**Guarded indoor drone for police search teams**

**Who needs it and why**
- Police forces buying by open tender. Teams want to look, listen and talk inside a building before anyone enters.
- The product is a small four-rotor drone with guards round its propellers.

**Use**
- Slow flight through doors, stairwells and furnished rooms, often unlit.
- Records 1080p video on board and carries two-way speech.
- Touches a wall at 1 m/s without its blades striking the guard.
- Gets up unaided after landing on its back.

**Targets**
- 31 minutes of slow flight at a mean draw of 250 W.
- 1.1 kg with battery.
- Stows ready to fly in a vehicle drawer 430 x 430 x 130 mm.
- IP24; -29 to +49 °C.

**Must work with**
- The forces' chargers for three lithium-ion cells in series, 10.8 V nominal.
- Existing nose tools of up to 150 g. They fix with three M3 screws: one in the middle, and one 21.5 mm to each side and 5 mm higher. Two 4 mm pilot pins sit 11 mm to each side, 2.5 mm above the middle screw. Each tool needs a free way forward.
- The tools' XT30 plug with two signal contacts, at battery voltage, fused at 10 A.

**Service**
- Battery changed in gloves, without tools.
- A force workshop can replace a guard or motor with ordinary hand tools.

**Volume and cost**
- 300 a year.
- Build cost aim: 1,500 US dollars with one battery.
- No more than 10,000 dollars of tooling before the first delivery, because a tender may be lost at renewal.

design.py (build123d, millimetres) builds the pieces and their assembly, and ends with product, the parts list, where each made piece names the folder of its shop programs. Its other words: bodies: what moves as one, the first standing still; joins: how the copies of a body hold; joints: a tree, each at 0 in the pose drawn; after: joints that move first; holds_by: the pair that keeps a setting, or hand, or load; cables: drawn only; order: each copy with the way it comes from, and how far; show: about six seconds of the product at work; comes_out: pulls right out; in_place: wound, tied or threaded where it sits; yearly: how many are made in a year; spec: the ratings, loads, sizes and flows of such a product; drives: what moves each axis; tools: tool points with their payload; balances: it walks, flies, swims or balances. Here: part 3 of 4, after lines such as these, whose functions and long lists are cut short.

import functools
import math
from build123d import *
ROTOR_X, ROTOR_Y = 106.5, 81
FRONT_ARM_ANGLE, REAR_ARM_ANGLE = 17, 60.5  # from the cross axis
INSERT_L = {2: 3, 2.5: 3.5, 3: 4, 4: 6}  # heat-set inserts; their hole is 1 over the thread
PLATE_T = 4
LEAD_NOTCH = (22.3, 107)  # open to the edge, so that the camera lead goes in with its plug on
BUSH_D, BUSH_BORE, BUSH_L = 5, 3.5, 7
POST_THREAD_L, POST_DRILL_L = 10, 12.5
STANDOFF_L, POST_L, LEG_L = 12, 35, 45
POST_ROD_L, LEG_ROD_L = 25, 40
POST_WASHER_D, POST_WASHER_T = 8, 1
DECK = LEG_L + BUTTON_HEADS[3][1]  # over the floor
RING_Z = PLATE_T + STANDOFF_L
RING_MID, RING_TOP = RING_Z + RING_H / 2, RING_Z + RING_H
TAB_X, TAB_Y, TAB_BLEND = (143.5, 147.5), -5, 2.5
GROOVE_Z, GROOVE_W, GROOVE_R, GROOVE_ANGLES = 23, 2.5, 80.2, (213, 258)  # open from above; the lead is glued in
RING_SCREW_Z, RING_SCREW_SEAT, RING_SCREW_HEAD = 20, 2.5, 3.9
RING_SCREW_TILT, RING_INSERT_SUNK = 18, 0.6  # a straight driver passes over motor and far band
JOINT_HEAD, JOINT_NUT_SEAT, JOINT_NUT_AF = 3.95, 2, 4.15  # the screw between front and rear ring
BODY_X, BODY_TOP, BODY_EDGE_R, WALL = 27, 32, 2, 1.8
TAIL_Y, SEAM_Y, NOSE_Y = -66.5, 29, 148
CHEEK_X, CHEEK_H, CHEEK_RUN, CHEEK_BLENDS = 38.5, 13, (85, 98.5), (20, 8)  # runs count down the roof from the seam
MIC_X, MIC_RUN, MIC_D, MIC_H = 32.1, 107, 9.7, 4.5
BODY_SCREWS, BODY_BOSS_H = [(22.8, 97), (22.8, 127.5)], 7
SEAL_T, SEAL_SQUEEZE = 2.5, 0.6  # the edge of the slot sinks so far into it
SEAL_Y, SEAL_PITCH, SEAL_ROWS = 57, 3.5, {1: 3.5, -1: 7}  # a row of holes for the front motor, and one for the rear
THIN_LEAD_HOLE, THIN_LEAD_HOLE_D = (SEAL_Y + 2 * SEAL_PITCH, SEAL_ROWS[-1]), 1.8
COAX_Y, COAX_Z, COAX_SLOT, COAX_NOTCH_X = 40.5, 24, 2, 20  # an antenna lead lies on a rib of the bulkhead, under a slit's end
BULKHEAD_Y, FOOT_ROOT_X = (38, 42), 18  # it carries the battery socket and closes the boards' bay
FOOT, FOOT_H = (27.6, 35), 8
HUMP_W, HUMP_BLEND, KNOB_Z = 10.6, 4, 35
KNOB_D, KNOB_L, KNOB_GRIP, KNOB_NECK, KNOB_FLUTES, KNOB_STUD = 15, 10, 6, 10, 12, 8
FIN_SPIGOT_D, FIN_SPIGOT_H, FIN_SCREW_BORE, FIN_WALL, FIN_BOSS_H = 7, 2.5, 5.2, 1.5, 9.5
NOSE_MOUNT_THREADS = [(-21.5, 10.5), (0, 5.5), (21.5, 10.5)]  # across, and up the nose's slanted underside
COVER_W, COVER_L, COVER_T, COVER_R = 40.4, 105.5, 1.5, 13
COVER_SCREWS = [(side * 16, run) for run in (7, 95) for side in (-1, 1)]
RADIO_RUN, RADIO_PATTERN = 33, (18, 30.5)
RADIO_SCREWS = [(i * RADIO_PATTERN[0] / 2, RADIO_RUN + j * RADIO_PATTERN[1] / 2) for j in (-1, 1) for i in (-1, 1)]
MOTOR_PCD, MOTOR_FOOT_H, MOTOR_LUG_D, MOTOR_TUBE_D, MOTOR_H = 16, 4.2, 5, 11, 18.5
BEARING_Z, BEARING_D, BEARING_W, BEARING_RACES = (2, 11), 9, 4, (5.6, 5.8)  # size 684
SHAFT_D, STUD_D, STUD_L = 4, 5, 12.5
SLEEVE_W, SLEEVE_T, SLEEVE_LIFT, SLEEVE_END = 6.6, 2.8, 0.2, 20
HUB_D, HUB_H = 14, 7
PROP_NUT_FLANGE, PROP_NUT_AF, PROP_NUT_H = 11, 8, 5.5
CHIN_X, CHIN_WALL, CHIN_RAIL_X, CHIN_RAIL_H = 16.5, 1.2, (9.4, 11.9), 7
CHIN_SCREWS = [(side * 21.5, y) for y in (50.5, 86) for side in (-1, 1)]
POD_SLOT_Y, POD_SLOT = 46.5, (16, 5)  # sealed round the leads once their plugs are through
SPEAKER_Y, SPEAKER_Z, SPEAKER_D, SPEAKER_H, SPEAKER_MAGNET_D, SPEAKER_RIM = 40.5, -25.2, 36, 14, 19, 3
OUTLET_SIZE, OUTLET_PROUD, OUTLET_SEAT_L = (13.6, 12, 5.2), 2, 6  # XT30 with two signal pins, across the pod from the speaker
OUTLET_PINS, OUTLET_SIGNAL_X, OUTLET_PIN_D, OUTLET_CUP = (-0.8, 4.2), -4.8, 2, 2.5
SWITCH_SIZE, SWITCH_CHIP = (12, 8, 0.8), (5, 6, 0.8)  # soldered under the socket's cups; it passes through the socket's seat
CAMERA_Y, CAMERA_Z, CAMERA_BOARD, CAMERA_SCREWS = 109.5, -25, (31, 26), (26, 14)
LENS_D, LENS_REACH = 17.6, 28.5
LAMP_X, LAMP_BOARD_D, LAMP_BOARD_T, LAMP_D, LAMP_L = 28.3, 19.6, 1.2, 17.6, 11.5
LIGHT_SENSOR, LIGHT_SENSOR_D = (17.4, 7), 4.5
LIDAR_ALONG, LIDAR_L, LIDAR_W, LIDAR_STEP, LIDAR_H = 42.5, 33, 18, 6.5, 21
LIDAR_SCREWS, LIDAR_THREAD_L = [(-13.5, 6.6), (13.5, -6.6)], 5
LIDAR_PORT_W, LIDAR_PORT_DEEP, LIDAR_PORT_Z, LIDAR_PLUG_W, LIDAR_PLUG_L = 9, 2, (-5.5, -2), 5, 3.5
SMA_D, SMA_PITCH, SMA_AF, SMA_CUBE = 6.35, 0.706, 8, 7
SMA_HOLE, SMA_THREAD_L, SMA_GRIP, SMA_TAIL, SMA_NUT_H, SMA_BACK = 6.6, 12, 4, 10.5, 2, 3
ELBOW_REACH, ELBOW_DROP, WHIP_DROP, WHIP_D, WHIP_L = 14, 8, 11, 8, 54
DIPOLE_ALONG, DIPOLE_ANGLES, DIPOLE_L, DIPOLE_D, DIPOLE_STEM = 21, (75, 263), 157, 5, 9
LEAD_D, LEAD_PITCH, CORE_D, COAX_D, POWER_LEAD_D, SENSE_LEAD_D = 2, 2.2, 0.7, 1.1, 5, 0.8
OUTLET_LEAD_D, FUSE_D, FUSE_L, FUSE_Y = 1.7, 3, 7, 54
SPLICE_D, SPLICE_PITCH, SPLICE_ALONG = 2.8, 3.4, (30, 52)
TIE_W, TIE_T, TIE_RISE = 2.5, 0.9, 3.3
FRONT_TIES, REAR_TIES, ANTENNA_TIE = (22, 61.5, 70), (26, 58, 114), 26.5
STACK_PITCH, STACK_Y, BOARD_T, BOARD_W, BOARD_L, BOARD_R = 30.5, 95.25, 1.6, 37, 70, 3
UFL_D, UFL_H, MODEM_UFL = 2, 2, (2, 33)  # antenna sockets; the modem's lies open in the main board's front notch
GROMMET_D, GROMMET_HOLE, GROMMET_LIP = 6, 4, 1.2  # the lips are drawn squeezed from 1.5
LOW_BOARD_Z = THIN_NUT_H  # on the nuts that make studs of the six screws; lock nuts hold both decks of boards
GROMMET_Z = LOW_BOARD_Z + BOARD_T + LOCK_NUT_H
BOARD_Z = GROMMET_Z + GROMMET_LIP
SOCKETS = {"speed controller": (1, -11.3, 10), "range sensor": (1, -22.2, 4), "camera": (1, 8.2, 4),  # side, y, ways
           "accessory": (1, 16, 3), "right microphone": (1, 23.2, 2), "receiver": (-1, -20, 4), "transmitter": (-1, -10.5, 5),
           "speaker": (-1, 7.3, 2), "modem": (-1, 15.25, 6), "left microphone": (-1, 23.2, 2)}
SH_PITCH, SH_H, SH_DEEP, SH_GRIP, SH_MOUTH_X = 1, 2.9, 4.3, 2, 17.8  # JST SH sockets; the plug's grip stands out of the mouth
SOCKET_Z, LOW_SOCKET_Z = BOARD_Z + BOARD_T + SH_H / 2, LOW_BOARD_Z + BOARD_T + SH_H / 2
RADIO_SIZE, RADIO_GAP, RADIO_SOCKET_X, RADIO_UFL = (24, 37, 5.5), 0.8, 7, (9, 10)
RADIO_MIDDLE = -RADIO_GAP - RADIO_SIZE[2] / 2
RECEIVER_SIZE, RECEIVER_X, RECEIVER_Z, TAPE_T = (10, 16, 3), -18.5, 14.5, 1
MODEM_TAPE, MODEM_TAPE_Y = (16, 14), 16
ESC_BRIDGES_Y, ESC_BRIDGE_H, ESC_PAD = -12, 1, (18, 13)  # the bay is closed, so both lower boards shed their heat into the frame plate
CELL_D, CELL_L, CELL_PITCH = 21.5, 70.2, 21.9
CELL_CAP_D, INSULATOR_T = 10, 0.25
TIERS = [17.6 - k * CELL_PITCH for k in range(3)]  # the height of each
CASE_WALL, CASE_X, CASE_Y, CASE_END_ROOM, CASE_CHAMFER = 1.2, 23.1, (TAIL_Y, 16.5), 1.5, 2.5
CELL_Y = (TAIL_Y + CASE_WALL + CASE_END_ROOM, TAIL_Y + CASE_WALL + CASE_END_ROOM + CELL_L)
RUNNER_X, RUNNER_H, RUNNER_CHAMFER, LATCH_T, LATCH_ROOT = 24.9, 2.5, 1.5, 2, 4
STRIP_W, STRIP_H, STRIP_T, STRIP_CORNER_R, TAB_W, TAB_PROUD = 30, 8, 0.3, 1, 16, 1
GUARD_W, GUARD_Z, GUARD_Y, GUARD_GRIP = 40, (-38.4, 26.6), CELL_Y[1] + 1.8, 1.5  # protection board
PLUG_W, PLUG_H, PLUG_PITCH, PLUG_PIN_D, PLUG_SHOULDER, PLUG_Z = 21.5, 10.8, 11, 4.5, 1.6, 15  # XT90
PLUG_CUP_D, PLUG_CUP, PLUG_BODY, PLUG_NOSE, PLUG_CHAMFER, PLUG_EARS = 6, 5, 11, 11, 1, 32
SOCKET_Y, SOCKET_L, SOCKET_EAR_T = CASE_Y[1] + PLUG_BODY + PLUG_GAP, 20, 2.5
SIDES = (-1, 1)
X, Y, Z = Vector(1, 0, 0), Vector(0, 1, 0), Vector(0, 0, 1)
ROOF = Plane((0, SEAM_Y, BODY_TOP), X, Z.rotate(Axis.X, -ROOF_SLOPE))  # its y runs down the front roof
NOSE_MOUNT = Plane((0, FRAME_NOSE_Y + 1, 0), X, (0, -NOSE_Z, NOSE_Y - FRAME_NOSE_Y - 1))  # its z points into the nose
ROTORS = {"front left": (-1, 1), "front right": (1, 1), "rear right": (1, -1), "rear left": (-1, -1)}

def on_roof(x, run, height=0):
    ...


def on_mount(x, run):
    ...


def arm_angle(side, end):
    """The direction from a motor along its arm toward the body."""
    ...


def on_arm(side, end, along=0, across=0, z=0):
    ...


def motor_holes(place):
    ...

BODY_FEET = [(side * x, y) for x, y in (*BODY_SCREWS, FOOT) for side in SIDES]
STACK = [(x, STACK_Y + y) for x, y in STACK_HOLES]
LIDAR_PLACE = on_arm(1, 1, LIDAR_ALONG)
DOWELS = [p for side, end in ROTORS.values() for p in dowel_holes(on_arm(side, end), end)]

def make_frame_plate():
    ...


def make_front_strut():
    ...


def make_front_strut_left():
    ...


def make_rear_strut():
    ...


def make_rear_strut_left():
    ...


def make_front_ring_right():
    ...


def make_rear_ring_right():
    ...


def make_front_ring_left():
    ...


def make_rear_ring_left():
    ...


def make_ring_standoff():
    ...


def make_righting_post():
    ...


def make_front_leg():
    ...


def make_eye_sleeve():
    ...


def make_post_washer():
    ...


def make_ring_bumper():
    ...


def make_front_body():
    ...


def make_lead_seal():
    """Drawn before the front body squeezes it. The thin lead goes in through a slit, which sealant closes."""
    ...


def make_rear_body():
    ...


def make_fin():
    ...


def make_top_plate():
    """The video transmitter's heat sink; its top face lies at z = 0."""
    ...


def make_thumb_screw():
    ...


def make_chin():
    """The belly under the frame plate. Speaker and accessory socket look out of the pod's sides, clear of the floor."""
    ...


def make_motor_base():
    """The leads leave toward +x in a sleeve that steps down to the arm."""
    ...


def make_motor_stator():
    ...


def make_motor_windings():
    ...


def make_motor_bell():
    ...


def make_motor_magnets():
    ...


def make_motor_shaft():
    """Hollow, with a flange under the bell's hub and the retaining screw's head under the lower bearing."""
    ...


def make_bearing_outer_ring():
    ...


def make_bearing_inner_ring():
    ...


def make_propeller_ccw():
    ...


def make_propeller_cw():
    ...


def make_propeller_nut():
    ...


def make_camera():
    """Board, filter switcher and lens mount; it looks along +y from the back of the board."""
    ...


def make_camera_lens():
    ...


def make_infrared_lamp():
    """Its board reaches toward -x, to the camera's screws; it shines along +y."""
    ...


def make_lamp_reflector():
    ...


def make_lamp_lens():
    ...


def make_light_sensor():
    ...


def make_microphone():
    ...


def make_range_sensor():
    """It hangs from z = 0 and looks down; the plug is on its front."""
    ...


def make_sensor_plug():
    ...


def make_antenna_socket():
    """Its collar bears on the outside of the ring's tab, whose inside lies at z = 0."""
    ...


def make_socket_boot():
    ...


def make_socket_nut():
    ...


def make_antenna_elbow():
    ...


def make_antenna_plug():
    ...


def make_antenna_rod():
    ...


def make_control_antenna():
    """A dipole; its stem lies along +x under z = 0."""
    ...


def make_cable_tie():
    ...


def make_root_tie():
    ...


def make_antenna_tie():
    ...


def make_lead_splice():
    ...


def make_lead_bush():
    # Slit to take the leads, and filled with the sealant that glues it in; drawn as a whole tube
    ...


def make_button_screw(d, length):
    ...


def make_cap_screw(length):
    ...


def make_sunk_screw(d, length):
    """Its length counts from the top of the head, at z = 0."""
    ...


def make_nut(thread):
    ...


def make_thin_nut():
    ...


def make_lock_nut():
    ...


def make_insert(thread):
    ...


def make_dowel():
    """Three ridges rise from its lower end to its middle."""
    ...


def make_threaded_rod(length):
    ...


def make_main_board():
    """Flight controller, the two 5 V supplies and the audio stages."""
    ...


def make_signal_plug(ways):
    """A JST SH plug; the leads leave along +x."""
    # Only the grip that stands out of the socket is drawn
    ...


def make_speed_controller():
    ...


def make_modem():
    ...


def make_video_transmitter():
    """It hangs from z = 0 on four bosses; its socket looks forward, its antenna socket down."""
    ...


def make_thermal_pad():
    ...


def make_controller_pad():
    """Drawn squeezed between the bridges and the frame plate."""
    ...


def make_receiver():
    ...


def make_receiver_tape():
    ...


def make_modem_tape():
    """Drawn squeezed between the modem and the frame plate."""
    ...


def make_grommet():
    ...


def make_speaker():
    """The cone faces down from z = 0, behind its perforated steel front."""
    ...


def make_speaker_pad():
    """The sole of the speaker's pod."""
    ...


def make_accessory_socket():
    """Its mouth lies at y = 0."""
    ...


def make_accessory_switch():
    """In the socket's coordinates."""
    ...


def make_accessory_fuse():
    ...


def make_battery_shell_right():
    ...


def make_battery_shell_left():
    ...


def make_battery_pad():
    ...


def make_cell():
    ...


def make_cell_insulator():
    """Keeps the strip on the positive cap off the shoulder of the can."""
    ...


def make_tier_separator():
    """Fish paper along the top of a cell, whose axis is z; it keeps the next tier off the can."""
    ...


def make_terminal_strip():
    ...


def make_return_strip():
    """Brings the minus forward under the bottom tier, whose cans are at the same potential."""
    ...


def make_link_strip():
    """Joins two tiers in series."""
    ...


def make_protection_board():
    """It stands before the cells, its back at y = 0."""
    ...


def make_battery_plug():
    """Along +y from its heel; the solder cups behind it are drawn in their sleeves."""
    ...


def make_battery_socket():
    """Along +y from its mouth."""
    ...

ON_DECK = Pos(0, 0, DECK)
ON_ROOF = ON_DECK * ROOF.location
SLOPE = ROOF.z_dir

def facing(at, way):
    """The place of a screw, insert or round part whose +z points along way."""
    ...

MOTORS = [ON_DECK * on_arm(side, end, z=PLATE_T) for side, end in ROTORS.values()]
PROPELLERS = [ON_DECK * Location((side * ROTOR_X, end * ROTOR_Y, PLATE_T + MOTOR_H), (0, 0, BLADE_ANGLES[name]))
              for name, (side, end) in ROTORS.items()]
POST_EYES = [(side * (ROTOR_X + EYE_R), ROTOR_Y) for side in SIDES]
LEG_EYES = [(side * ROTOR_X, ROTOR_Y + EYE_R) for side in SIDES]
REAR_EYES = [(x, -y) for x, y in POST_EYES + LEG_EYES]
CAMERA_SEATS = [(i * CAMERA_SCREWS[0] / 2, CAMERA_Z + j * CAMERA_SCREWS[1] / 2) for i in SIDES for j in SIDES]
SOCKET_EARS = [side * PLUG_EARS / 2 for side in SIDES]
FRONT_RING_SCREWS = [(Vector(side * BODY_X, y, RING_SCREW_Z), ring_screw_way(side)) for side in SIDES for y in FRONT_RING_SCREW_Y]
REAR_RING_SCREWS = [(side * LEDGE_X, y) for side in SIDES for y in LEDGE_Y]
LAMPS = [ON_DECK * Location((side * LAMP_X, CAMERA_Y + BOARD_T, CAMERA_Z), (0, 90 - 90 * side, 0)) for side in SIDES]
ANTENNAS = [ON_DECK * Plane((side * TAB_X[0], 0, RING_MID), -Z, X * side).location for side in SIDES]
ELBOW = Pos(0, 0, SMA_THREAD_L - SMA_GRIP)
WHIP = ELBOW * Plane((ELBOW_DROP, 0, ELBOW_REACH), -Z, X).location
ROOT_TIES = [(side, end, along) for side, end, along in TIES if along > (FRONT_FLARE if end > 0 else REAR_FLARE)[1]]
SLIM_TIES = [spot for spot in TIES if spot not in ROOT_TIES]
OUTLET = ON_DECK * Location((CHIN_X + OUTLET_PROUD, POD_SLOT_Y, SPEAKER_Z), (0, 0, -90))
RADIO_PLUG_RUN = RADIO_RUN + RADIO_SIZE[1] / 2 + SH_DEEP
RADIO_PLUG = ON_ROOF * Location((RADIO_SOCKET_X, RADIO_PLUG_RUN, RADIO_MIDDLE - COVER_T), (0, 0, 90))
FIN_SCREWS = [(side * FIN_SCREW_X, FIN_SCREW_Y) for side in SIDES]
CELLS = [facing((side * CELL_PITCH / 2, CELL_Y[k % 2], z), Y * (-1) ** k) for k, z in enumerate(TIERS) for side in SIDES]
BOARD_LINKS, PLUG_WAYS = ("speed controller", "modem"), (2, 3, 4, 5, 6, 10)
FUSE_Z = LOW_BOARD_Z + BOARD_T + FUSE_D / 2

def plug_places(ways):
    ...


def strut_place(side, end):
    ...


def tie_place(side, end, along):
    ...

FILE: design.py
# Each insert: its host, its mouth, and the way out of the host
INSERTS = {
    3: [*[("Front body-1", (side * x, y, 0), -Z) for x, y in BODY_SCREWS for side in SIDES],
        *[("Front body-1", on_roof(x, run, -COVER_T), SLOPE) for x, run in COVER_SCREWS[2:]],
        *[("Front body-1", on_mount(*spot), -NOSE_MOUNT.z_dir) for spot in NOSE_MOUNT_THREADS],
        *[("Rear body-1", (side * FOOT[0], FOOT[1], 0), -Z) for side in SIDES],
        *[("Rear body-1", on_roof(x, run, -COVER_T), SLOPE) for x, run in COVER_SCREWS[:2]],
        *[("Chin-1", (x, y, -PLATE_T), Z) for x, y in CHIN_SCREWS],
        *[(f"Ring bumper-{k}", (x, y, RING_TOP), -Z) for k, (x, y) in enumerate(LEG_EYES, 1)]],
    2.5: [*[("Front body-1", mouth - way * RING_INSERT_SUNK, way) for mouth, way in FRONT_RING_SCREWS],
          *[("Rear ring left-1" if x < 0 else "Rear ring right-1", (x, y, RING_Z), -Z) for x, y in REAR_RING_SCREWS],
          *[("Rear body-1", (x, BULKHEAD_Y[0], PLUG_Z), -Y) for x in SOCKET_EARS],
          *[("Fin-1", (x, y, BODY_TOP + FIN_SPIGOT_H), -Z) for x, y in FIN_SCREWS]],
    2: [("Chin-1", (x, CAMERA_Y, z), Y) for x, z in CAMERA_SEATS],
    4: [("Rear body-1", (0, TAIL_Y + LATCH_T, KNOB_Z), -Y)],
}

if __name__ == "__main__":
    standoff, post, leg, bumper = make_ring_standoff(), make_righting_post(), make_front_leg(), make_ring_bumper()
    base, stator, windings = make_motor_base(), make_motor_stator(), make_motor_windings()
    bell, magnets, shaft = make_motor_bell(), make_motor_magnets(), make_motor_shaft()
    outer_ring, inner_ring = make_bearing_outer_ring(), make_bearing_inner_ring()
    ccw, cw, propeller_nut = make_propeller_ccw(), make_propeller_cw(), make_propeller_nut()
    lamp, reflector, lamp_lens = make_infrared_lamp(), make_lamp_reflector(), make_lamp_lens()
    light_sensor, microphone = make_light_sensor(), make_microphone()
    socket, boot, socket_nut = make_antenna_socket(), make_socket_boot(), make_socket_nut()
    elbow, antenna_plug, antenna_rod = make_antenna_elbow(), make_antenna_plug(), make_antenna_rod()
    tie, splice, eye_sleeve, grommet = make_cable_tie(), make_lead_splice(), make_eye_sleeve(), make_grommet()
    root_tie, dowel, seal, post_washer = make_root_tie(), make_dowel(), make_lead_seal(), make_post_washer()
    ring_nut, stack_nut, lock_nut = make_nut(2), make_thin_nut(), make_lock_nut()
    cell, insulator, separator = make_cell(), make_cell_insulator(), make_tier_separator()
    link = make_link_strip()
    plugs = {ways: make_signal_plug(ways) for ways in PLUG_WAYS}
    motor_screw, eye_screw, strut_screw, body_screw = (make_button_screw(3, length) for length in (12, 16, 10, 8))
    tip_screw, plate_screw, stack_screw = (make_button_screw(3, length) for length in (6, 6, 20))
    mount_screw = make_button_screw(2.5, 6)
    small_screw, sensor_screw = make_cap_screw(6), make_cap_screw(8)
    joint_screw, ring_screw = make_sunk_screw(2, 8), make_sunk_screw(2.5, 8)
    post_rod, leg_rod = make_threaded_rod(POST_ROD_L), make_threaded_rod(LEG_ROD_L)
    inserts = {thread: make_insert(thread) for thread in INSERTS}
    assembly = Compound(children=[
        ON_DECK * make_frame_plate(),  # Frame plate-1
        strut_place(-1, 1) * make_front_strut_left(),  # Front strut left-1
        strut_place(1, 1) * make_front_strut(),  # Front strut-1
        strut_place(1, -1) * make_rear_strut(),  # Rear strut-1
        strut_place(-1, -1) * make_rear_strut_left(),  # Rear strut left-1
        *[facing(p - Z * PLATE_T, Z) * dowel for p in DOWELS],  # Strut dowel
        ON_DECK * Location((-ROTOR_X, ROTOR_Y, RING_Z)) * make_front_ring_left(),  # Front ring left-1
        ON_DECK * Location((ROTOR_X, ROTOR_Y, RING_Z)) * make_front_ring_right(),  # Front ring right-1
        ON_DECK * Location((-ROTOR_X, -ROTOR_Y, RING_Z)) * make_rear_ring_left(),  # Rear ring left-1
        ON_DECK * Location((ROTOR_X, -ROTOR_Y, RING_Z)) * make_rear_ring_right(),  # Rear ring right-1
        *[facing((x, y, PLATE_T), Z) * standoff for x, y in POST_EYES + REAR_EYES + LEG_EYES],  # Ring standoff
        *[facing((x, y, RING_Z), Z) * eye_sleeve for x, y in POST_EYES + REAR_EYES + LEG_EYES],  # Eye sleeve
        *[facing((x, y, RING_TOP), Z) * post_washer for x, y in POST_EYES],  # Post washer
        *[facing((x, y, RING_TOP + POST_WASHER_T), Z) * post for x, y in POST_EYES],  # Righting post
        *[facing((x, y, -LEG_L), Z) * leg for x, y in LEG_EYES],  # Front leg
        *[facing((x, y, RING_TOP), Z) * bumper for x, y in LEG_EYES],  # Ring bumper
        ON_DECK * make_front_body(),  # Front body-1
        ON_DECK * make_rear_body(),  # Rear body-1
        ON_DECK * Location((0, 0, BODY_TOP)) * make_fin(),  # Fin-1
        ON_ROOF * make_top_plate(),  # Top plate-1
        facing((0, TAIL_Y, KNOB_Z), -Y) * make_thumb_screw(),  # Thumb screw-1
        ON_DECK * make_chin(),  # Chin-1
        *[place * base for place in MOTORS],  # Motor base
        *[place * stator for place in MOTORS],  # Motor stator
        *[place * windings for place in MOTORS],  # Motor windings
        *[place * bell for place in MOTORS],  # Motor bell
        *[place * magnets for place in MOTORS],  # Motor magnets
        *[place * shaft for place in MOTORS],  # Motor shaft
        *[place * Pos(0, 0, z) * outer_ring for z in BEARING_Z for place in MOTORS],  # Motor bearing outer ring
        *[place * Pos(0, 0, z) * inner_ring for z in BEARING_Z for place in MOTORS],  # Motor bearing inner ring
        *[place * cw for place in PROPELLERS[0::2]],  # Propeller CW
        *[place * ccw for place in PROPELLERS[1::2]],  # Propeller CCW
        *[place * Pos(0, 0, HUB_H) * propeller_nut for place in PROPELLERS],  # Propeller nut
        ON_DECK * Location((0, CAMERA_Y, CAMERA_Z)) * make_camera(),  # Camera-1
        facing((0, CAMERA_Y + LENS_REACH - 1.5, CAMERA_Z), Y) * make_camera_lens(),  # Camera lens-1
        *[place * lamp for place in LAMPS],  # Infrared lamp
        *[place * Location((0, LAMP_BOARD_T + 1, 0), (-90, 0, 0)) * reflector for place in LAMPS],  # Lamp reflector
        *[place * Location((0, LAMP_BOARD_T + LAMP_L - 1.5, 0), (-90, 0, 0)) * lamp_lens for place in LAMPS],  # Lamp lens
        *[place * Location((LIGHT_SENSOR[0] - LAMP_X, LAMP_BOARD_T, LIGHT_SENSOR[1]), (-90, 0, 0)) * light_sensor for place in LAMPS],  # Light sensor
        *[facing(on_roof(side * MIC_X, MIC_RUN - MIC_H, -CHEEK_H / 2), ROOF.y_dir) * microphone for side in SIDES],  # Microphone
        facing((-CHIN_X, SPEAKER_Y, SPEAKER_Z), X) * make_speaker(),  # Speaker-1
        Location((0, 0, 0)) * make_speaker_pad(),  # Speaker pad-1
        OUTLET * make_accessory_socket(),  # Accessory socket-1
        OUTLET * make_accessory_switch(),  # Accessory switch-1
        facing((PLUG_PITCH / 2, FUSE_Y, FUSE_Z), Y) * make_accessory_fuse(),  # Accessory fuse-1
        ON_DECK * LIDAR_PLACE * Pos(0, 0, -PLATE_T) * make_range_sensor(),  # Range sensor-1
        ON_DECK * LIDAR_PLACE * Pos(0, 0, -PLATE_T) * make_sensor_plug(),  # Sensor plug-1
        *[place * socket for place in ANTENNAS],  # Antenna socket
        *[place * boot for place in ANTENNAS],  # Socket boot
        *[place * socket_nut for place in ANTENNAS],  # Socket nut
        *[place * ELBOW * elbow for place in ANTENNAS],  # Antenna elbow
        ANTENNAS[0] * WHIP * antenna_plug,  # LTE antenna plug-1
        ANTENNAS[0] * WHIP * antenna_rod,  # LTE antenna rod-1
        ANTENNAS[1] * WHIP * antenna_plug,  # Antenna plug-1
        ANTENNAS[1] * WHIP * antenna_rod,  # Antenna rod-1
        ON_DECK * on_arm(-1, 1, DIPOLE_ALONG, z=-PLATE_T) * make_control_antenna(),  # Control antenna-1
        tie_place(-1, 1, ANTENNA_TIE) * make_antenna_tie(),  # Antenna tie-1
        *[tie_place(*spot) * tie for spot in SLIM_TIES],  # Cable tie
        *[tie_place(*spot) * root_tie for spot in ROOT_TIES],  # Root tie
        *[ON_DECK * Plane.YZ.offset(side * (BODY_X - WALL / 2) - SEAL_T / 2).location * seal for side in SIDES],  # Lead seal
        *[ON_DECK * on_arm(*corner, SPLICE_ALONG[0], k * SPLICE_PITCH, SPLICE_D / 2) * Rot(0, 90, 0) * splice for corner in ROTORS.values() for k in (-1, 0, 1)],  # Lead splice
        facing((*LEAD_NOTCH, -(PLATE_T + BUSH_L) / 2), Z) * make_lead_bush(),  # Lead bush-1
        ON_DECK * Location((0, STACK_Y, BOARD_Z)) * make_main_board(),  # Main board-1
        ON_DECK * Location((0, STACK_Y, LOW_BOARD_Z)) * make_speed_controller(),  # Speed controller-1
        ON_DECK * Location((0, STACK_Y + ESC_BRIDGES_Y, 0)) * make_controller_pad(),  # Controller pad-1
        ON_DECK * Location((0, STACK_Y, LOW_BOARD_Z)) * make_modem(),  # Modem-1
        ON_DECK * Location((0, STACK_Y + MODEM_TAPE_Y, 0)) * make_modem_tape(),  # Modem tape-1
        ON_ROOF * Location((0, RADIO_RUN, -COVER_T)) * make_video_transmitter(),  # Video transmitter-1
        ON_ROOF * Location((0, RADIO_RUN, -COVER_T - RADIO_GAP)) * make_thermal_pad(),  # Thermal pad-1
        ON_DECK * Plane((RECEIVER_X, BULKHEAD_Y[1], RECEIVER_Z), X, Y).location * make_receiver_tape(),  # Receiver tape-1
        ON_DECK * Plane((RECEIVER_X, BULKHEAD_Y[1] + TAPE_T, RECEIVER_Z), X, Y).location * make_receiver(),  # Receiver-1
        *[facing((x, y, GROMMET_Z), Z) * grommet for x, y in STACK],  # Board grommet
        *[place * plugs[2] for place in plug_places(2)],  # Plug 2 way
        *[place * plugs[3] for place in plug_places(3)],  # Plug 3 way
        *[place * plugs[4] for place in plug_places(4)],  # Plug 4 way
        *[place * plugs[5] for place in (*plug_places(5), RADIO_PLUG)],  # Plug 5 way
        *[place * plugs[6] for place in plug_places(6)],  # Plug 6 way
        *[place * plugs[10] for place in plug_places(10)],  # Plug 10 way
        ON_DECK * make_battery_shell_right(),  # Battery shell right-1
        ON_DECK * make_battery_shell_left(),  # Battery shell left-1
        Location((0, 0, 0)) * make_battery_pad(),  # Battery pad-1
        *[place * cell for place in CELLS],  # Cell
        *[place * Pos(0, 0, CELL_L - INSULATOR_T) * insulator for place in CELLS],  # Cell insulator
        *[ON_DECK * Plane((side * CELL_PITCH / 2, sum(CELL_Y) / 2, z), X, -Y).location * separator for z in TIERS[1:] for side in SIDES],  # Tier separator
        ON_DECK * Plane((0, CELL_Y[1], TIERS[0]), -X, Y).location * make_terminal_strip(),  # Terminal strip-1
        ON_DECK * Plane((0, CELL_Y[0] - STRIP_T, TIERS[2]), X, Y).location * make_return_strip(),  # Return strip-1
        ON_DECK * Plane((0, CELL_Y[0], sum(TIERS[:2]) / 2), X, -Y).location * link,  # Link strip-1
        ON_DECK * Plane((0, CELL_Y[1], sum(TIERS[1:]) / 2), X, Y).location * link,  # Link strip-2
        ON_DECK * Location((0, GUARD_Y, 0)) * make_protection_board(),  # Protection board-1
        ON_DECK * Location((0, CASE_Y[1], PLUG_Z)) * make_battery_plug(),  # Battery plug-1
        ON_DECK * Location((0, SOCKET_Y, PLUG_Z)) * make_battery_socket(),  # Battery socket-1
        *[facing(p, -Z) * motor_screw for corner in ROTORS.values() for p in motor_holes(on_arm(*corner, z=-PLATE_T))],  # Motor screw, thread lock
        *[facing((x, y, RING_TOP), Z) * eye_screw for x, y in REAR_EYES],  # Eye screw, thread lock
        *[facing((x, y, 0), -Z) * strut_screw for x, y in POST_EYES + REAR_EYES],  # Strut screw, thread lock
        *[facing((x, y, RING_TOP + POST_THREAD_L - 1), Z) * post_rod for x, y in POST_EYES],  # Post rod, thread lock
        *[facing((x, y, RING_TOP + INSERT_L[3]), Z) * leg_rod for x, y in LEG_EYES],  # Leg rod, thread lock
        *[facing((x, y, RING_TOP + POST_WASHER_T + POST_L), Z) * tip_screw for x, y in POST_EYES],  # Tip screw, thread lock
        *[facing((x, y, -LEG_L), -Z) * tip_screw for x, y in LEG_EYES],  # Tip screw, thread lock
        *[facing((x, y, -PLATE_T), -Z) * body_screw for x, y in BODY_FEET],  # Body screw, thread lock
        *[facing((x, y, 0), Z) * body_screw for x, y in CHIN_SCREWS],  # Body screw, thread lock
        *[facing(on_roof(x, run), SLOPE) * plate_screw for x, run in COVER_SCREWS],  # Plate screw, thread lock
        *[facing((x, y, -PLATE_T), -Z) * stack_screw for x, y in STACK],  # Stack screw, thread lock
        *[facing((x, y, 0), Z) * stack_nut for x, y in STACK],  # Stack nut
        *[facing((x, y, z + BOARD_T), Z) * lock_nut for z in (LOW_BOARD_Z, BOARD_Z + GROMMET_LIP) for x, y in STACK],  # Stack lock nut
        *[facing(mouth + way * RING_SCREW_HEAD, way) * ring_screw for mouth, way in FRONT_RING_SCREWS],  # Ring screw, thread lock
        *[facing((x, y, RING_Z - RING_SCREW_SEAT), -Z) * mount_screw for x, y in REAR_RING_SCREWS],  # Mount screw, thread lock
        *[facing((x, BULKHEAD_Y[0] - SOCKET_EAR_T, PLUG_Z), -Y) * mount_screw for x in SOCKET_EARS],  # Mount screw, thread lock
        *[facing((x, y, BODY_TOP + FIN_SPIGOT_H - RING_SCREW_SEAT), -Z) * mount_screw for x, y in FIN_SCREWS],  # Mount screw, thread lock
        *[facing((side * ROTOR_X, -JOINT_HEAD, RING_MID), -Y) * joint_screw for side in SIDES],  # Ring joint screw, thread lock
        *[ON_DECK * Plane((side * ROTOR_X, JOINT_NUT_SEAT, RING_MID), Z, Y).location * ring_nut for side in SIDES],  # Ring joint nut
        *[facing(on_roof(x, run), SLOPE) * small_screw for x, run in RADIO_SCREWS],  # Small screw, thread lock
        *[facing((x, CAMERA_Y + BOARD_T + LAMP_BOARD_T, z), Y) * small_screw for x, z in CAMERA_SEATS],  # Small screw, thread lock
        *[ON_DECK * LIDAR_PLACE * Pos(x, y) * sensor_screw for x, y in LIDAR_SCREWS],  # Sensor screw
        *[facing(at, way) * inserts[3] for _, at, way in INSERTS[3]],  # Insert M3
        *[facing(at, way) * inserts[2.5] for _, at, way in INSERTS[2.5]],  # Insert M2.5
        *[facing(at, way) * inserts[2] for _, at, way in INSERTS[2]],  # Insert M2
        *[facing(at, way) * inserts[4] for _, at, way in INSERTS[4]],  # Insert M4
    ])


# ---------------------------------------------------------------- wiring; inside the body
def world(p):
    return [round(v, 2) for v in Vector(p) + Z * DECK]


def way_of(v):
    return [round(c, 4) for c in Vector(v).normalized()]


def cable(d, finish, *stations, body="frame"):
    """stations: a point over the deck, and the way that the cable runs there."""
    return {"d": d, "finish": finish, "through": [[body, world(p), way_of(way)] for p, way in stations]}


CORE_COLOURS = ("red", "black", "yellow", "white", "blue", "green", "orange", "brown", "grey", "black")


def ribbon(ways, *stations):
    """The cores of a plug side by side; each station also gives the step from core to core."""
    return [cable(CORE_D, f"{CORE_COLOURS[k]} plastic",
                  *[(Vector(p) + Vector(step) * SH_PITCH * (k - (ways - 1) / 2), way) for p, way, step in stations]) for k in range(ways)]


def along_arm(side, end, *spots):
    way = X.rotate(Axis.Z, arm_angle(side, end))
    return [(on_arm(side, end, *spot).position, way) for spot in spots]


LEAD_Z, OVER_BOARD_Z = LEAD_D / 2 + 0.05, 15
ESC_TOP = LOW_BOARD_Z + BOARD_T
PAD_Z = ESC_TOP + LEAD_D / 2  # a lead on the speed controller's pads
ESC_PAD_X, ESC_PAD_PITCH, SUPPLY_PAD_Y = {1: 16, -1: 9.5}, 2.7, 65  # the front motors' pads, and further in the rear motors'
REAR_LEAD_R, REAR_LEAD_STEP = 8.5, 1.5  # the bend of a rear motor's middle lead before the seal, and from lead to lead


def through_seal(side, y, z):
    return [(Vector(side * (BODY_X - WALL / 2 + way * (SEAL_T + 1) / 2), y, z), X * -side) for way in (1, -1)]


def motor_lead(side, end, k):
    """k counts the three phases from the rear or inner one."""
    across = -side * k * LEAD_PITCH
    start = (SLEEVE_END, across, LEAD_Z + 0.1)
    spliced = [(along, -side * k * SPLICE_PITCH, SPLICE_D / 2) for along in SPLICE_ALONG]
    sealed = through_seal(side, SEAL_Y + k * SEAL_PITCH, SEAL_ROWS[end])
    pad = Vector(side * ESC_PAD_X[end], SEAL_Y + k * ESC_PAD_PITCH, PAD_Z)
    if end > 0:
        tied = [(ANTENNA_TIE, across, LEAD_Z)] if side < 0 else []
        run = along_arm(side, end, start, *tied, *spliced, *[(along, across, LEAD_Z) for along in FRONT_TIES[1:]])
        inside = [(pad + X * side * (BOARD_W / 2 - ESC_PAD_X[end]), X * -side), (pad, X * -side)]
    else:
        run = along_arm(side, end, start, (REAR_TIES[0], across, LEAD_Z), *spliced,
                        *[(along, across, LEAD_Z) for along in (*REAR_TIES[1:], REAR_TIES[2] + TIE_W)])
        r, turn = REAR_LEAD_R + k * REAR_LEAD_STEP, math.radians(REAR_ARM_ANGLE)
        run.append((sealed[0][0] + Vector(side * math.sin(turn), math.cos(turn) - 1) * r, run[0][1]))
        inside = [((side * (ESC_PAD_X[1] + 1), pad.Y, SEAL_ROWS[end] - 0.3), X * -side), (pad, (-side, 0, -0.4))]
    return cable(LEAD_D, "black rubber", *run, *sealed, *inside)


def into_plug(name, step=Y, z=SOCKET_Z):
    """The last two stations of a lead: through its plug to the socket's mouth."""
    side, y, _ = SOCKETS[name]
    return [(Vector(side * x, STACK_Y + y, z), X * -side, step) for x in (SH_MOUTH_X + SH_GRIP, SH_MOUTH_X)]


def board_link(name):
    """The short loop from a lower board up to the main board."""
    upper, rise = into_plug(name), (SOCKET_Z - LOW_SOCKET_Z) / 2
    top, inward, _ = upper[0]
    lower = [(p, -way, step) for p, way, step in into_plug(name, z=LOW_SOCKET_Z)[::-1]]
    return ribbon(SOCKETS[name][2], *lower, (top - inward * rise - Z * rise, Z, Y), *upper)

def antenna_lead(side, *inside):
    """From its radio through the wall, along the ring's groove and between the rings to the socket."""
    centre = Vector(side * ROTOR_X, ROTOR_Y, GROOVE_Z + COAX_D / 2 + 0.05)
    groove = []
    for angle in (GROOVE_ANGLES[0] + 3, 225, 235, 245, GROOVE_ANGLES[1] - 4):
        c, s = math.cos(math.radians(angle)), math.sin(math.radians(angle))
        groove.append((centre + Vector(side * c, s) * GROOVE_R, (-side * s, c, 0)))
    out = X * side
    return cable(COAX_D, "black rubber", *inside, ((side * (COAX_NOTCH_X + 1), COAX_Y + 3.5, COAX_Z), (side * 0.3, -1, 0)),
                 ((side * (BODY_X - WALL), COAX_Y, COAX_Z), out), ((side * 34, COAX_Y - 1.5, COAX_Z), (side, -0.45, 0)), *groove,
                 ((side * 91, 0.6, centre.Z + 0.8), (side, -0.15, 0.2)), ((side * ROTOR_X, 0, RING_TOP - 0.8), out),
                 ((side * 119, 0, RING_TOP - 2.5), (side, 0, -0.25)),
                 ((side * (TAB_X[0] - SMA_TAIL), 0, RING_MID), out))


def from_pod(x):
    """Up through the pod's roof, between the supply leads and over the main board."""
    return [((x, POD_SLOT_Y, -PLATE_T - CHIN_WALL), Z, X), ((x, POD_SLOT_Y + 2, 2.5), (0, 0.6, 1), X), ((x, 56, 7.5), (0, 1, 0.6), X),
            ((x, 67, 13.8), (0, 1, 0.3), X), ((x, 78, OVER_BOARD_Z), Y, X), ((x, 90, OVER_BOARD_Z), Y, X)]


def down_to_plug(name):
    """From over the main board, round its edge and into the plug."""
    side, y, _ = SOCKETS[name]
    out, step, rise = X * side, Y * -side, (OVER_BOARD_Z - SOCKET_Z) / 2
    edge = Vector(side * (SH_MOUTH_X + SH_GRIP), STACK_Y + y, OVER_BOARD_Z)
    return [(edge - out * 8, out, step), (edge, out, step), (edge + out * rise - Z * rise, -Z, step), *into_plug(name, step)]


def speaker_leads():
    return ribbon(2, ((SPEAKER_H - CHIN_X, SPEAKER_Y - 3, SPEAKER_Z + 4), X, -Z), ((-0.5, SPEAKER_Y - 1, SPEAKER_Z + 11), (0, 0.4, 1), X),
                  *from_pod(-1.5), *down_to_plug("speaker"))


def accessory_leads():
    """To the switch on the socket: pack voltage from the speed controller's supply pads, the plus through its fuse,
    and from the main board a serial line and the switch's input."""
    pads_x, pads_z = CHIN_X + OUTLET_PROUD - OUTLET_SIZE[1] - SWITCH_SIZE[1] + OUTLET_LEAD_D, SPEAKER_Z - OUTLET_PIN_D / 2
    power = []
    for side, pin, colour in zip(SIDES, OUTLET_PINS, ("black rubber", "red rubber")):
        x, y = side * PLUG_PITCH / 2, POD_SLOT_Y - pin
        power.append(cable(OUTLET_LEAD_D, colour, ((x, SUPPLY_PAD_Y - 2.5, FUSE_Z - 0.4), -Y), ((x, FUSE_Y + FUSE_L, FUSE_Z), -Y),
                           ((x, FUSE_Y - 1, FUSE_Z), -Y), ((x, POD_SLOT_Y, -PLATE_T), -Z), ((pads_x + 1, y, pads_z), -Z)))
    return power + ribbon(3, ((pads_x + 1, POD_SLOT_Y - OUTLET_SIGNAL_X, pads_z), Z, X), *from_pod(1), *down_to_plug("accessory"))


def microphone_leads(side):
    """With a loop in the nose, long enough to plug them in while the front body is held clear."""
    back = on_roof(side * MIC_X, MIC_RUN - MIC_H, -CHEEK_H / 2)
    return ribbon(2, (back, -Y, Z * 2), ((side * (BODY_X - 0.5), back.Y - 3.3, back.Z + 0.3), (-side, 0, 0), Z),
                  ((side * 21.5, 133, 15.5), (-side * 0.2, 1, 0), Z), ((side * 20, 139, 15.5), (-side * 0.4, 1, 0), Z),
                  ((side * 14.5, 143, 15), (-side, 0, -0.2), Z), ((side * 10.5, 138.5, 13), (0, -1, -0.3), Z),
                  ((side * 16, 133, 11), (side, -0.3, -0.1), Z), ((side * 22.5, 128, 10.5), (side * 0.2, -1, 0.1), Z),
                  ((side * 23, 122, SOCKET_Z), -Y, X * side), *into_plug("left microphone" if side < 0 else "right microphone", -Y))


def pack_leads():
    """Two bowed leads from the protection board to the plug, and a sense lead from each link strip."""
    y, between = GUARD_Y + BOARD_T + POWER_LEAD_D / 2, sum(TIERS[:2]) / 2
    power = [cable(POWER_LEAD_D, colour, ((side * 12, y, TIERS[2] + 6), Z), ((side * 13.5, y, TIERS[1] - 5), Z),
                   ((side * PLUG_PITCH / 2, y + 0.4, PLUG_Z - PLUG_CUP_D / 2 + 1), (-side * 0.3, 0, 1)), body="battery")
             for side, colour in zip(SIDES, ("black rubber", "red rubber"))]
    gap = (CELL_Y[1] + STRIP_T + GUARD_Y) / 2
    return [*power,
            cable(SENSE_LEAD_D, "white plastic", ((0, CELL_Y[0], between), Y), ((0, GUARD_Y, between), Y), body="battery"),  # between four cells
            cable(SENSE_LEAD_D, "yellow plastic", ((0, gap - 0.3, sum(TIERS[1:]) / 2), Z), ((0, gap + 0.3, TIERS[1]), Z), body="battery")]


def supply_lead(side):
    """From the socket's cup down to the speed controller's pad, which lies open in the main board's notch."""
    x = side * PLUG_PITCH / 2
    return cable(POWER_LEAD_D, "red rubber" if side > 0 else "black rubber", ((x, SOCKET_Y + SOCKET_L + PLUG_CUP - 1, PLUG_Z), Y),
                 ((x, SUPPLY_PAD_Y + 0.5, ESC_TOP + POWER_LEAD_D / 3), (0, 0.3, -1)))


LIDAR_PLUG = on_arm(1, 1, LIDAR_ALONG + (LIDAR_PORT_W - LIDAR_PLUG_W) / 2, LIDAR_PORT_DEEP - LIDAR_W / 2 - LIDAR_PLUG_L,
                    sum(LIDAR_PORT_Z) / 2 - PLATE_T).position
FORWARD = Y.rotate(Axis.Z, FRONT_ARM_ANGLE)
RECEIVER_FACE = BULKHEAD_Y[1] + TAPE_T + RECEIVER_SIZE[2]
RADIO_ANTENNA = on_roof(RADIO_UFL[0], RADIO_RUN + RADIO_UFL[1], -COVER_T - RADIO_GAP - RADIO_SIZE[2] - UFL_H + COAX_D / 2)
MODEM_ANTENNA = Vector(MODEM_UFL[0], STACK_Y + MODEM_UFL[1], ESC_TOP + UFL_H - COAX_D / 2)

# Rails
#   Pack, 10.8 V (9 to 12.6), 130 Wh, 24 A in hover, 110 A at full throttle:
#     cells > strips > protection board (120 A) > 10 AWG leads > XT90 (90 A, 120 A for 10 s) > 10 AWG leads > speed controller.
#     The main board reads the controller's shunt, and after 5 s of full throttle holds the pack's current to 90 A.
#     Each motor: three leads from one of the controller's four 35 A bridges; no encoder, back EMF; electric braking.
#   10.8 V, 10 A: the controller's supply pads > accessory fuse > 18 AWG leads > accessory switch > accessory socket.
#     The socket is dead until the main board raises the switch's input. Its serial line has a port of its own (USART6),
#     and also serves for firmware, settings and logs.
#   10.8 V, 1.8 A: speed controller > its link > main board, where each of three branches has its own fuse:
#     1 A fuse > flight converter, 5 V 2 A, loaded with 0.23 A: receiver 0.08 A (its lead, UART4), and the 3.3 V regulator,
#       0.15 A, for processor and gyro. Nothing of this branch leaves the closed bay.
#     2 A fuse > payload converter, 5 V 3 A, loaded with 1.7 A, 2.5 A at the crests of speech and LTE: modem 0.5 A (its link, USART1),
#       speaker amplifier 0.33 A (speaker leads), microphones (their leads, biased through 2k2), and through a resettable fuse each,
#       camera with recorder and lamps 0.8 A (camera lead) and range sensor 0.07 A (its lead, USART3).
#     1 A fuse > transmitter 0.5 A (its lead, USART2).
#     The four-way plugs all carry 5 V and ground on the same pins; the transmitter's, at pack voltage, has five ways.
#     The camera keeps 1080p on its own card and sends composite video to the transmitter, which lays the flight data over it.
#   Stop: the pilot disarms, and a lost link stops all four bridges and opens the accessory switch; taking the pack out isolates the supply.
CABLES = [
    *[motor_lead(side, end, k) for side, end in ROTORS.values() for k in (-1, 0, 1)],
    *pack_leads(), *[supply_lead(side) for side in SIDES], *accessory_leads(),
    *[core for name in BOARD_LINKS for core in board_link(name)],
    *speaker_leads(), *microphone_leads(-1), *microphone_leads(1),
    # camera
    *ribbon(4, ((CAMERA_BOARD[0] / 2, CAMERA_Y + 0.4, CAMERA_Z + 11), X, Z * -0.8),
            ((LEAD_NOTCH[0] - 1.5, CAMERA_Y - 1, CAMERA_Z + 13), (0.6, -0.5, 0.7), (0, -0.5, -0.6)),
            ((*LEAD_NOTCH, -PLATE_T - 1), Z, Y * -0.8), ((*LEAD_NOTCH, 1), Z, Y * -0.8),
            ((LEAD_NOTCH[0] + 0.7, LEAD_NOTCH[1] - 3, SOCKET_Z - 3), (0, -0.2, 1), -Y), *into_plug("camera", -Y)),
    # range sensor; its four cores in their sleeve are drawn as one lead
    cable(1.5, "grey plastic", (LIDAR_PLUG, FORWARD), (LIDAR_PLUG + FORWARD * 5.5 + Z * 7, Z),
          (on_arm(1, 1, 47, -11, 9).position, (-0.2, -1, 0)),
          *along_arm(1, 1, (FRONT_TIES[1] - 2, -LEAD_PITCH / 2, 2.5), (FRONT_TIES[2] + 1, -LEAD_PITCH / 2, 2.5)),
          *through_seal(1, *THIN_LEAD_HOLE), ((20.2, 68, 5.5), (0, 1, -0.4)), ((23.8, 73.5, 7.3), (0.2, 0.2, 1)),
          *[station[:2] for station in into_plug("range sensor")]),
    # control antenna
    cable(COAX_D, "grey plastic", *along_arm(-1, 1, (DIPOLE_ALONG + DIPOLE_STEM, 0, -PLATE_T - DIPOLE_D / 2)),
          (on_arm(-1, 1, 43, 7.2, -4).position, (1, 0, 1.2)),
          (on_arm(-1, 1, 53, 5, 2.6).position, (1, -0.9, 0.2)),
          *along_arm(-1, 1, (FRONT_TIES[1] - 2, LEAD_PITCH / 2, 2.4), (FRONT_TIES[2] + 1, LEAD_PITCH / 2, 2.4)),
          *through_seal(-1, *THIN_LEAD_HOLE), ((-20.3, 60.8, 9.3), (0, -1, 0.2)), ((RECEIVER_X - 1.5, RECEIVER_FACE, 8.5), -Y)),
    *ribbon(4, ((RECEIVER_X, RECEIVER_FACE, RECEIVER_Z), Y, -X), ((-21.5, 59, 13), (-0.1, 1, -0.1), -X),
            ((-22.7, 70.5, SOCKET_Z + 0.6), (0, 1, -0.1), X * -0.9), *into_plug("receiver")),
    # transmitter, with a plug at each end, and a loop that reaches up through the roof's opening
    *ribbon(5, *[(on_roof(RADIO_SOCKET_X, RADIO_PLUG_RUN + out, RADIO_MIDDLE - COVER_T), ROOF.y_dir, X) for out in (0, SH_GRIP)],
            ((7, 104, 19), Y, X), ((0, 111, 18.7), -X, Y),
            ((-7, 104, 19), -Y, -X), ((-7, 92, 19.8), -Y, -X), ((-14, 84.8, 20), -X, Y),
            ((-19.5, 84.8, 20), -X, Y), ((-23.3, 84.8, SOCKET_Z + 3.7), -Z, Y), *into_plug("transmitter", Y)),
    # video antenna on the right, likewise with a loop; the modem's on the left
    antenna_lead(1, (RADIO_ANTENNA + ROOF.y_dir * UFL_D / 2, ROOF.y_dir), ((9.5, 77, 18.3), (0.2, 1, 0)), ((14.5, 82, 19), (1, 0, 0.2)),
                 ((18, 72, 21.5), -Y), ((19, 54, 23.3), -Y)),
    antenna_lead(-1, (MODEM_ANTENNA - X * UFL_D / 2, -X), ((-6, 127.5, 10), (-0.2, -0.2, 1)), ((-8, 120, 16.4), (-0.2, -1, 0)),
                 ((-13.5, 100, 17), -Y), ((-14, 76, 17.5), -Y), ((-17, 55, 22.5), (-0.3, -1, 0.2))),
]


# ---------------------------------------------------------------- product
def copies(name, *numbers):
    return [f"{name}-{k}" for k in numbers]


def span(name, first, last):
    return copies(name, *range(first, last + 1))


def locked(name, first, last):
    return span(f"{name}, thread lock", first, last)


def put(names, way=Z, travel=30):
    return {"put": [names] if isinstance(names, str) else names, "from": way_of(way), "travel": travel}


def slide_in(name, *moves):
    return {"put": [name], "path": [list(move) for move in moves]}


def with_inserts(host):
    """The host, then its inserts melted in."""
    ways = {}
    for thread, seats in INSERTS.items():
        for k, (owner, _, way) in enumerate(seats, 1):
            if owner == host:
                ways.setdefault(tuple(way), []).append(f"Insert M{thread}-{k}")
    return [{"put": [host]}, *[put(names, way, 8) for way, names in ways.items()]]


def thread(male, d, pitch, start, end):
    return {"male": male, "d": d, "pitch": pitch, "from": [round(v, 3) for v in start], "to": [round(v, 3) for v in end]}


def made(name, material, finish, **more):
    return {name: {"folder": name.lower().replace(" ", "_"), "material": material, "finish": finish, **more}}


def bought(name, what, material, finish, grams, **more):
    return {name: {"bought": what, "material": material, "finish": finish, "grams": grams, **more}}


def fixed_parts(k):
    return [f"Motor base-{k}", f"Motor stator-{k}", f"Motor windings-{k}", *copies("Motor bearing outer ring", k, k + 4)]


def turning_parts(k):
    return [f"Motor bell-{k}", f"Motor magnets-{k}", f"Motor shaft-{k}", *copies("Motor bearing inner ring", k, k + 4)]


def plugs_on(side):
    return [f"Plug {ways} way-{k}" for ways in PLUG_WAYS
            for k, place in enumerate(plug_places(ways), 1) if place.position.X * side > 0]


def propeller_of(k):
    return f"Propeller {'CW' if k % 2 else 'CCW'}-{(k + 1) // 2}"


def dressed_cell(k):
    """A cell with its ring of fish paper, and in the two lower tiers its separator."""
    steps = [{"put": [f"Cell-{k}"]}, put(f"Cell insulator-{k}", CELLS[k - 1].z_axis.direction, 5)]
    if k > 2:
        steps.append(put(f"Tier separator-{k - 2}", Z, 5))
    return {"group": f"cell {k}", "steps": steps}


NYLON, FRAME_BLACK, BLACK_METAL, GOLD = "#4a484c plastic", "#3a393c anodised aluminium", "#2b2a2d anodised aluminium", "gold"
MOTOR = "brushless outrunner motor 2207, 2300 KV, 12.6 V 27 A, N42SH magnets, M5 shaft, two ball bearings 684"
CAMERA = "camera module with microSD recorder 1080p60 and composite video output, M12 lens, switched infrared filter, coated, 5 V 2 W"
LAMP = "infrared LED lamp 850 nm, 5 V 1 W, with light sensor, coated"
SOCKET = "SMA bulkhead socket with 1.13 coaxial lead"
VIDEO_ANTENNA = "sleeve dipole antenna 5.8 GHz with right-angle SMA plug"
LTE_ANTENNA = "helical stub antenna 4G LTE, 700 to 2700 MHz, with right-angle SMA plug"
LIDAR = "lidar range sensor 0.2 to 8 m with its plug and lead, UART, 5 V 0.35 W"
STRUTS = ("Front strut", "Front strut left", "Rear strut", "Rear strut left")
PRINTS = ("Ring bumper", "Front body", "Rear body", "Fin", "Chin", "Battery shell left", "Battery shell right")
LOCKED_SCREWS = {"Motor screw": "ISO7380 M3x12", "Eye screw": "ISO7380 M3x16", "Strut screw": "ISO7380 M3x10", "Tip screw": "ISO7380 M3x6",
                 "Body screw": "ISO7380 M3x8", "Plate screw": "ISO7380 M3x6", "Stack screw": "ISO7380 M3x20",
                 "Mount screw": "ISO7380 M2.5x6", "Ring screw": "ISO10642 M2.5x8", "Ring joint screw": "ISO10642 M2x8",
                 "Small screw": "ISO4762 M2x6",
                 "Post rod": f"ROD M3x{POST_ROD_L}", "Leg rod": f"ROD M3x{LEG_ROD_L}"}  # medium strength, so that they come out again
FASTENERS = {**{f"{name}, thread lock": size for name, size in LOCKED_SCREWS.items()},
             "Sensor screw": "ISO4762 M2x8",  # dry: thread lock would crack the sensor's ABS
             "Ring joint nut": "ISO4032 M2", "Stack nut": "ISO4035 M3", "Stack lock nut": "ISO10511 M3"}
PACK = ["Battery shell right-1", "Battery shell left-1", "Battery pad-1", *span("Cell", 1, 6), *span("Cell insulator", 1, 6),
        *span("Tier separator", 1, 4), "Terminal strip-1", "Return strip-1", *span("Link strip", 1, 2), "Protection board-1",
        "Battery plug-1"]
WELDS = {"Terminal strip-1": (1, 2), "Link strip-1": (1, 2, 3, 4), "Link strip-2": (3, 4, 5, 6), "Return strip-1": (5, 6)}
EYE_SLEEVES = {"Front ring left": (1, 7), "Front ring right": (2, 8), "Rear ring left": (3, 5), "Rear ring right": (4, 6)}
WHIPS = {-1: ["LTE antenna plug-1", "LTE antenna rod-1"], 1: ["Antenna plug-1", "Antenna rod-1"]}
ALL_TIES = ["Antenna tie-1", *span("Cable tie", 1, len(SLIM_TIES)), *span("Root tie", 1, len(ROOT_TIES))]
LAMP_PARTS = ("Infrared lamp", "Lamp reflector", "Lamp lens", "Light sensor")
BOTH = list(enumerate(SIDES, 1))
HANDS = {-1: "left", 1: "right"}
ROTOR_SPEED = 19000 * 6  # degrees a second
SPIN = 1440


def pillar_threads(length, deep):
    ends = [(0, deep), (length, length - deep)] if deep < length else [(0, length)]
    return [thread(False, 3, 0.5, (0, 0, mouth), (0, 0, floor)) for mouth, floor in ends]


product = {
    "name": "Tactical indoor quadcopter drone with propeller guards",
    "yearly": 300,
    "pieces": {
        **made("Frame plate", "aluminium 7075-T6", FRAME_BLACK),
        **{name: entry for routed in STRUTS for name, entry in made(routed, "aluminium 7075-T6", FRAME_BLACK).items()},
        **{name: entry for ring in EYE_SLEEVES for name, entry in made(ring, "PA6-GF30", NYLON).items()},
        **{name: entry for printed in PRINTS for name, entry in made(printed, "PA12", NYLON).items()},
        **made("Top plate", "aluminium 6061-T6", "#4e4c51 anodised aluminium"),
        **made("Ring standoff", "aluminium 7075-T6", BLACK_METAL, threads=pillar_threads(STANDOFF_L, STANDOFF_L)),
        **made("Righting post", "aluminium 6061-T6", BLACK_METAL, threads=pillar_threads(POST_L, POST_THREAD_L)),
        **made("Front leg", "aluminium 6061-T6", BLACK_METAL, threads=pillar_threads(LEG_L, POST_THREAD_L)),
        **made("Speaker pad", "foam", "black foam"),
        **made("Battery pad", "foam", "black foam"),
        **made("Lead seal", "silicone", "black rubber"),
        **made("Terminal strip", "copper", "copper"),
        **made("Return strip", "copper", "copper"),
        **made("Link strip", "copper", "copper"),
        **made("Main board", "FR4", "green"),
        **bought("Motor base", MOTOR, "aluminium", BLACK_METAL, 3,
                 threads=[thread(False, 3, 0.5, p, p + Z * MOTOR_FOOT_H) for p in motor_holes(Location())]),
        **bought("Motor stator", MOTOR, "electrical steel", "blackened steel", 7.8),
        **bought("Motor windings", MOTOR, "copper", "copper", 6.7),
        **bought("Motor bell", MOTOR, "aluminium and steel", BLACK_METAL, 5),
        **bought("Motor magnets", MOTOR, "neodymium", "nickel", 4.9),
        **bought("Motor shaft", MOTOR, "stainless steel", "steel", 3.1,
                 threads=[thread(True, STUD_D, 0.8, (0, 0, MOTOR_H + STUD_L), (0, 0, MOTOR_H))]),
        **bought("Motor bearing outer ring", MOTOR, "bearing steel", "steel", 0.7),
        **bought("Motor bearing inner ring", MOTOR, "bearing steel", "steel", 0.3),
        **bought("Propeller CW", "three-blade propeller 149 mm (5.9 x 4 inch), clockwise, bore 5", "PC", "#221d2b plastic", 4.7),
        **bought("Propeller CCW", "three-blade propeller 149 mm (5.9 x 4 inch), counter-clockwise, bore 5", "PC", "#221d2b plastic", 4.7),
        **bought("Propeller nut", "flanged nylon-insert lock nut M5, low", "aluminium", BLACK_METAL, 0.7,
                 threads=[thread(False, STUD_D, 0.8, (0, 0, 0), (0, 0, PROP_NUT_H))]),
        **bought("Thumb screw", "thumb screw M4 x 8 with fluted plastic head 15 and nylon locking patch", "stainless steel and nylon",
                 "#333235 plastic", 2.6, threads=[thread(True, 4, 0.7, (0, 0, 0), (0, 0, -KNOB_STUD))]),
        **bought("Camera", CAMERA, "FR4 and plastic", "black plastic", 14),
        **bought("Camera lens", CAMERA, "glass", "#1c1822 plastic", 1),
        **bought("Infrared lamp", LAMP, "aluminium board and plastic", "black plastic", 2.6),
        **bought("Lamp reflector", LAMP, "PC", "chrome", 0.8),
        **bought("Lamp lens", LAMP, "acrylic", "clear", 0.4),
        **bought("Light sensor", LAMP, "epoxy", "#6b3a40 plastic", 0.1),
        **bought("Microphone", "electret microphone 9.7 x 4.5 with perforated front, 2 V 0.5 mA", "aluminium", "aluminium", 0.7),
        **bought("Speaker", "loudspeaker 36 x 14, 8 ohm, 2 W, 88 dB at 1 W, water-resistant cone, perforated front",
                 "steel", "blackened steel", 16),
        **bought("Accessory socket", "XT30 socket with two signal contacts, 15 A", "nylon and brass", "black plastic", 1.5),
        **bought("Accessory switch", "high-side switch module 15 A, 5 to 28 V, 3.3 V input with pull-down, coated", "FR4", "green", 0.4),
        **bought("Accessory fuse", "inline fuse 10 A, 32 V, in heat-shrink sleeve", "ceramic", "black plastic", 0.3),
        **bought("Sensor plug", LIDAR, "pa66", "white plastic", 0.1),
        **bought("Range sensor", LIDAR, "ABS", "#2f2e31 plastic", 7,
                 threads=[thread(False, 2, 0.4, (x, y, 0), (x, y, -LIDAR_THREAD_L)) for x, y in LIDAR_SCREWS]),
        **bought("Antenna socket", SOCKET, "brass", GOLD, 3,
                 threads=[thread(True, SMA_D, SMA_PITCH, (0, 0, SMA_THREAD_L), (0, 0, TAB_X[1] - TAB_X[0] + SMA_NUT_H)),
                          thread(True, SMA_D, SMA_PITCH, (0, 0, -SMA_BACK), (0, 0, 2))]),
        **bought("Socket boot", SOCKET, "polyolefin", "black plastic", 0.1),
        **bought("Socket nut", "SMA panel nut 1/4-36", "brass", GOLD, 0.4,
                 threads=[thread(False, SMA_D, SMA_PITCH, (0, 0, 0), (0, 0, -SMA_NUT_H))]),
        **bought("Antenna elbow", "SMA right-angle adapter, plug to socket", "brass", GOLD, 5.5,
                 threads=[thread(False, SMA_D, SMA_PITCH, (0, 0, 0), (0, 0, SMA_GRIP)),
                          thread(True, SMA_D, SMA_PITCH, (ELBOW_DROP + SMA_GRIP, 0, ELBOW_REACH), (ELBOW_DROP - 3, 0, ELBOW_REACH))]),
        **bought("Antenna plug", VIDEO_ANTENNA, "brass", GOLD, 3.8, threads=[thread(False, SMA_D, SMA_PITCH, (0, 0, 0), (0, 0, SMA_GRIP))]),
        **bought("Antenna rod", VIDEO_ANTENNA, "TPU", "#2a292c plastic", 2.7),
        **bought("LTE antenna plug", LTE_ANTENNA, "brass", GOLD, 3.8,
                 threads=[thread(False, SMA_D, SMA_PITCH, (0, 0, 0), (0, 0, SMA_GRIP))]),
        **bought("LTE antenna rod", LTE_ANTENNA, "TPU", "#2a292c plastic", 2.7),
        **bought("Control antenna", "T dipole antenna 915 MHz with coaxial lead", "TPU and wire", "black plastic", 3.5),
        **bought("Cable tie", "cable tie 2.5 x 100, nylon, 80 N", "pa66", "black plastic", 0.2, flexible=True),
        **bought("Root tie", "cable tie 2.5 x 100, nylon, 80 N", "pa66", "black plastic", 0.2, flexible=True),
        **bought("Antenna tie", "cable tie 2.5 x 100, nylon, 80 N", "pa66", "black plastic", 0.2, flexible=True),
        **bought("Eye sleeve", "flanged spacer 4.5 x 3.2 x 11, flange 6 x 1", "aluminium", BLACK_METAL, 0.27),
        **bought("Post washer", "washer M3, 8 x 3.2 x 1", "aluminium", BLACK_METAL, 0.11),
        **bought("Lead splice", "heat-shrink solder splice 2.8 x 22", "polyolefin", "black plastic", 0.2),
        **bought("Lead bush", "neoprene cable sleeve 5 x 3.5, 7 long", "rubber", "black rubber", 0.1),
        **bought("Speed controller",
                 "four-channel brushless speed controller 35 A, reversible, 3 to 4 cells, 30.5 pattern, with shunt and capacitors, coated",
                 "FR4", "black plastic", 17),
        **bought("Modem", "4G LTE voice modem module with SIM holder, coated, 5 V 2.5 W", "FR4", "#1f3f7a plastic", 9),
        **bought("Video transmitter", "video transmitter 5.8 GHz with text overlay from a serial line, coated, 7 to 26 V 5 W",
                 "aluminium", "aluminium", 11,
                 threads=[thread(False, 2, 0.4, (x, run - RADIO_RUN, 0), (x, run - RADIO_RUN, -RADIO_SIZE[2])) for x, run in RADIO_SCREWS]),
        **bought("Thermal pad", "self-adhesive thermal pad 22 x 24.5 x 1", "silicone", "#8fa6c4 plastic", 1),
        **bought("Controller pad", "self-adhesive soft thermal pad 18 x 13 x 1", "silicone", "#8fa6c4 plastic", 0.3),
        **bought("Receiver", "control receiver 915 MHz, coated, 5 V 0.4 W", "FR4", "black plastic", 1),
        **bought("Receiver tape", "double-sided foam tape 1 mm", "foam", "grey foam", 0.1),
        **bought("Modem tape", "double-sided adhesive soft thermal pad 16 x 14 x 2", "silicone", "#8fa6c4 plastic", 0.8),
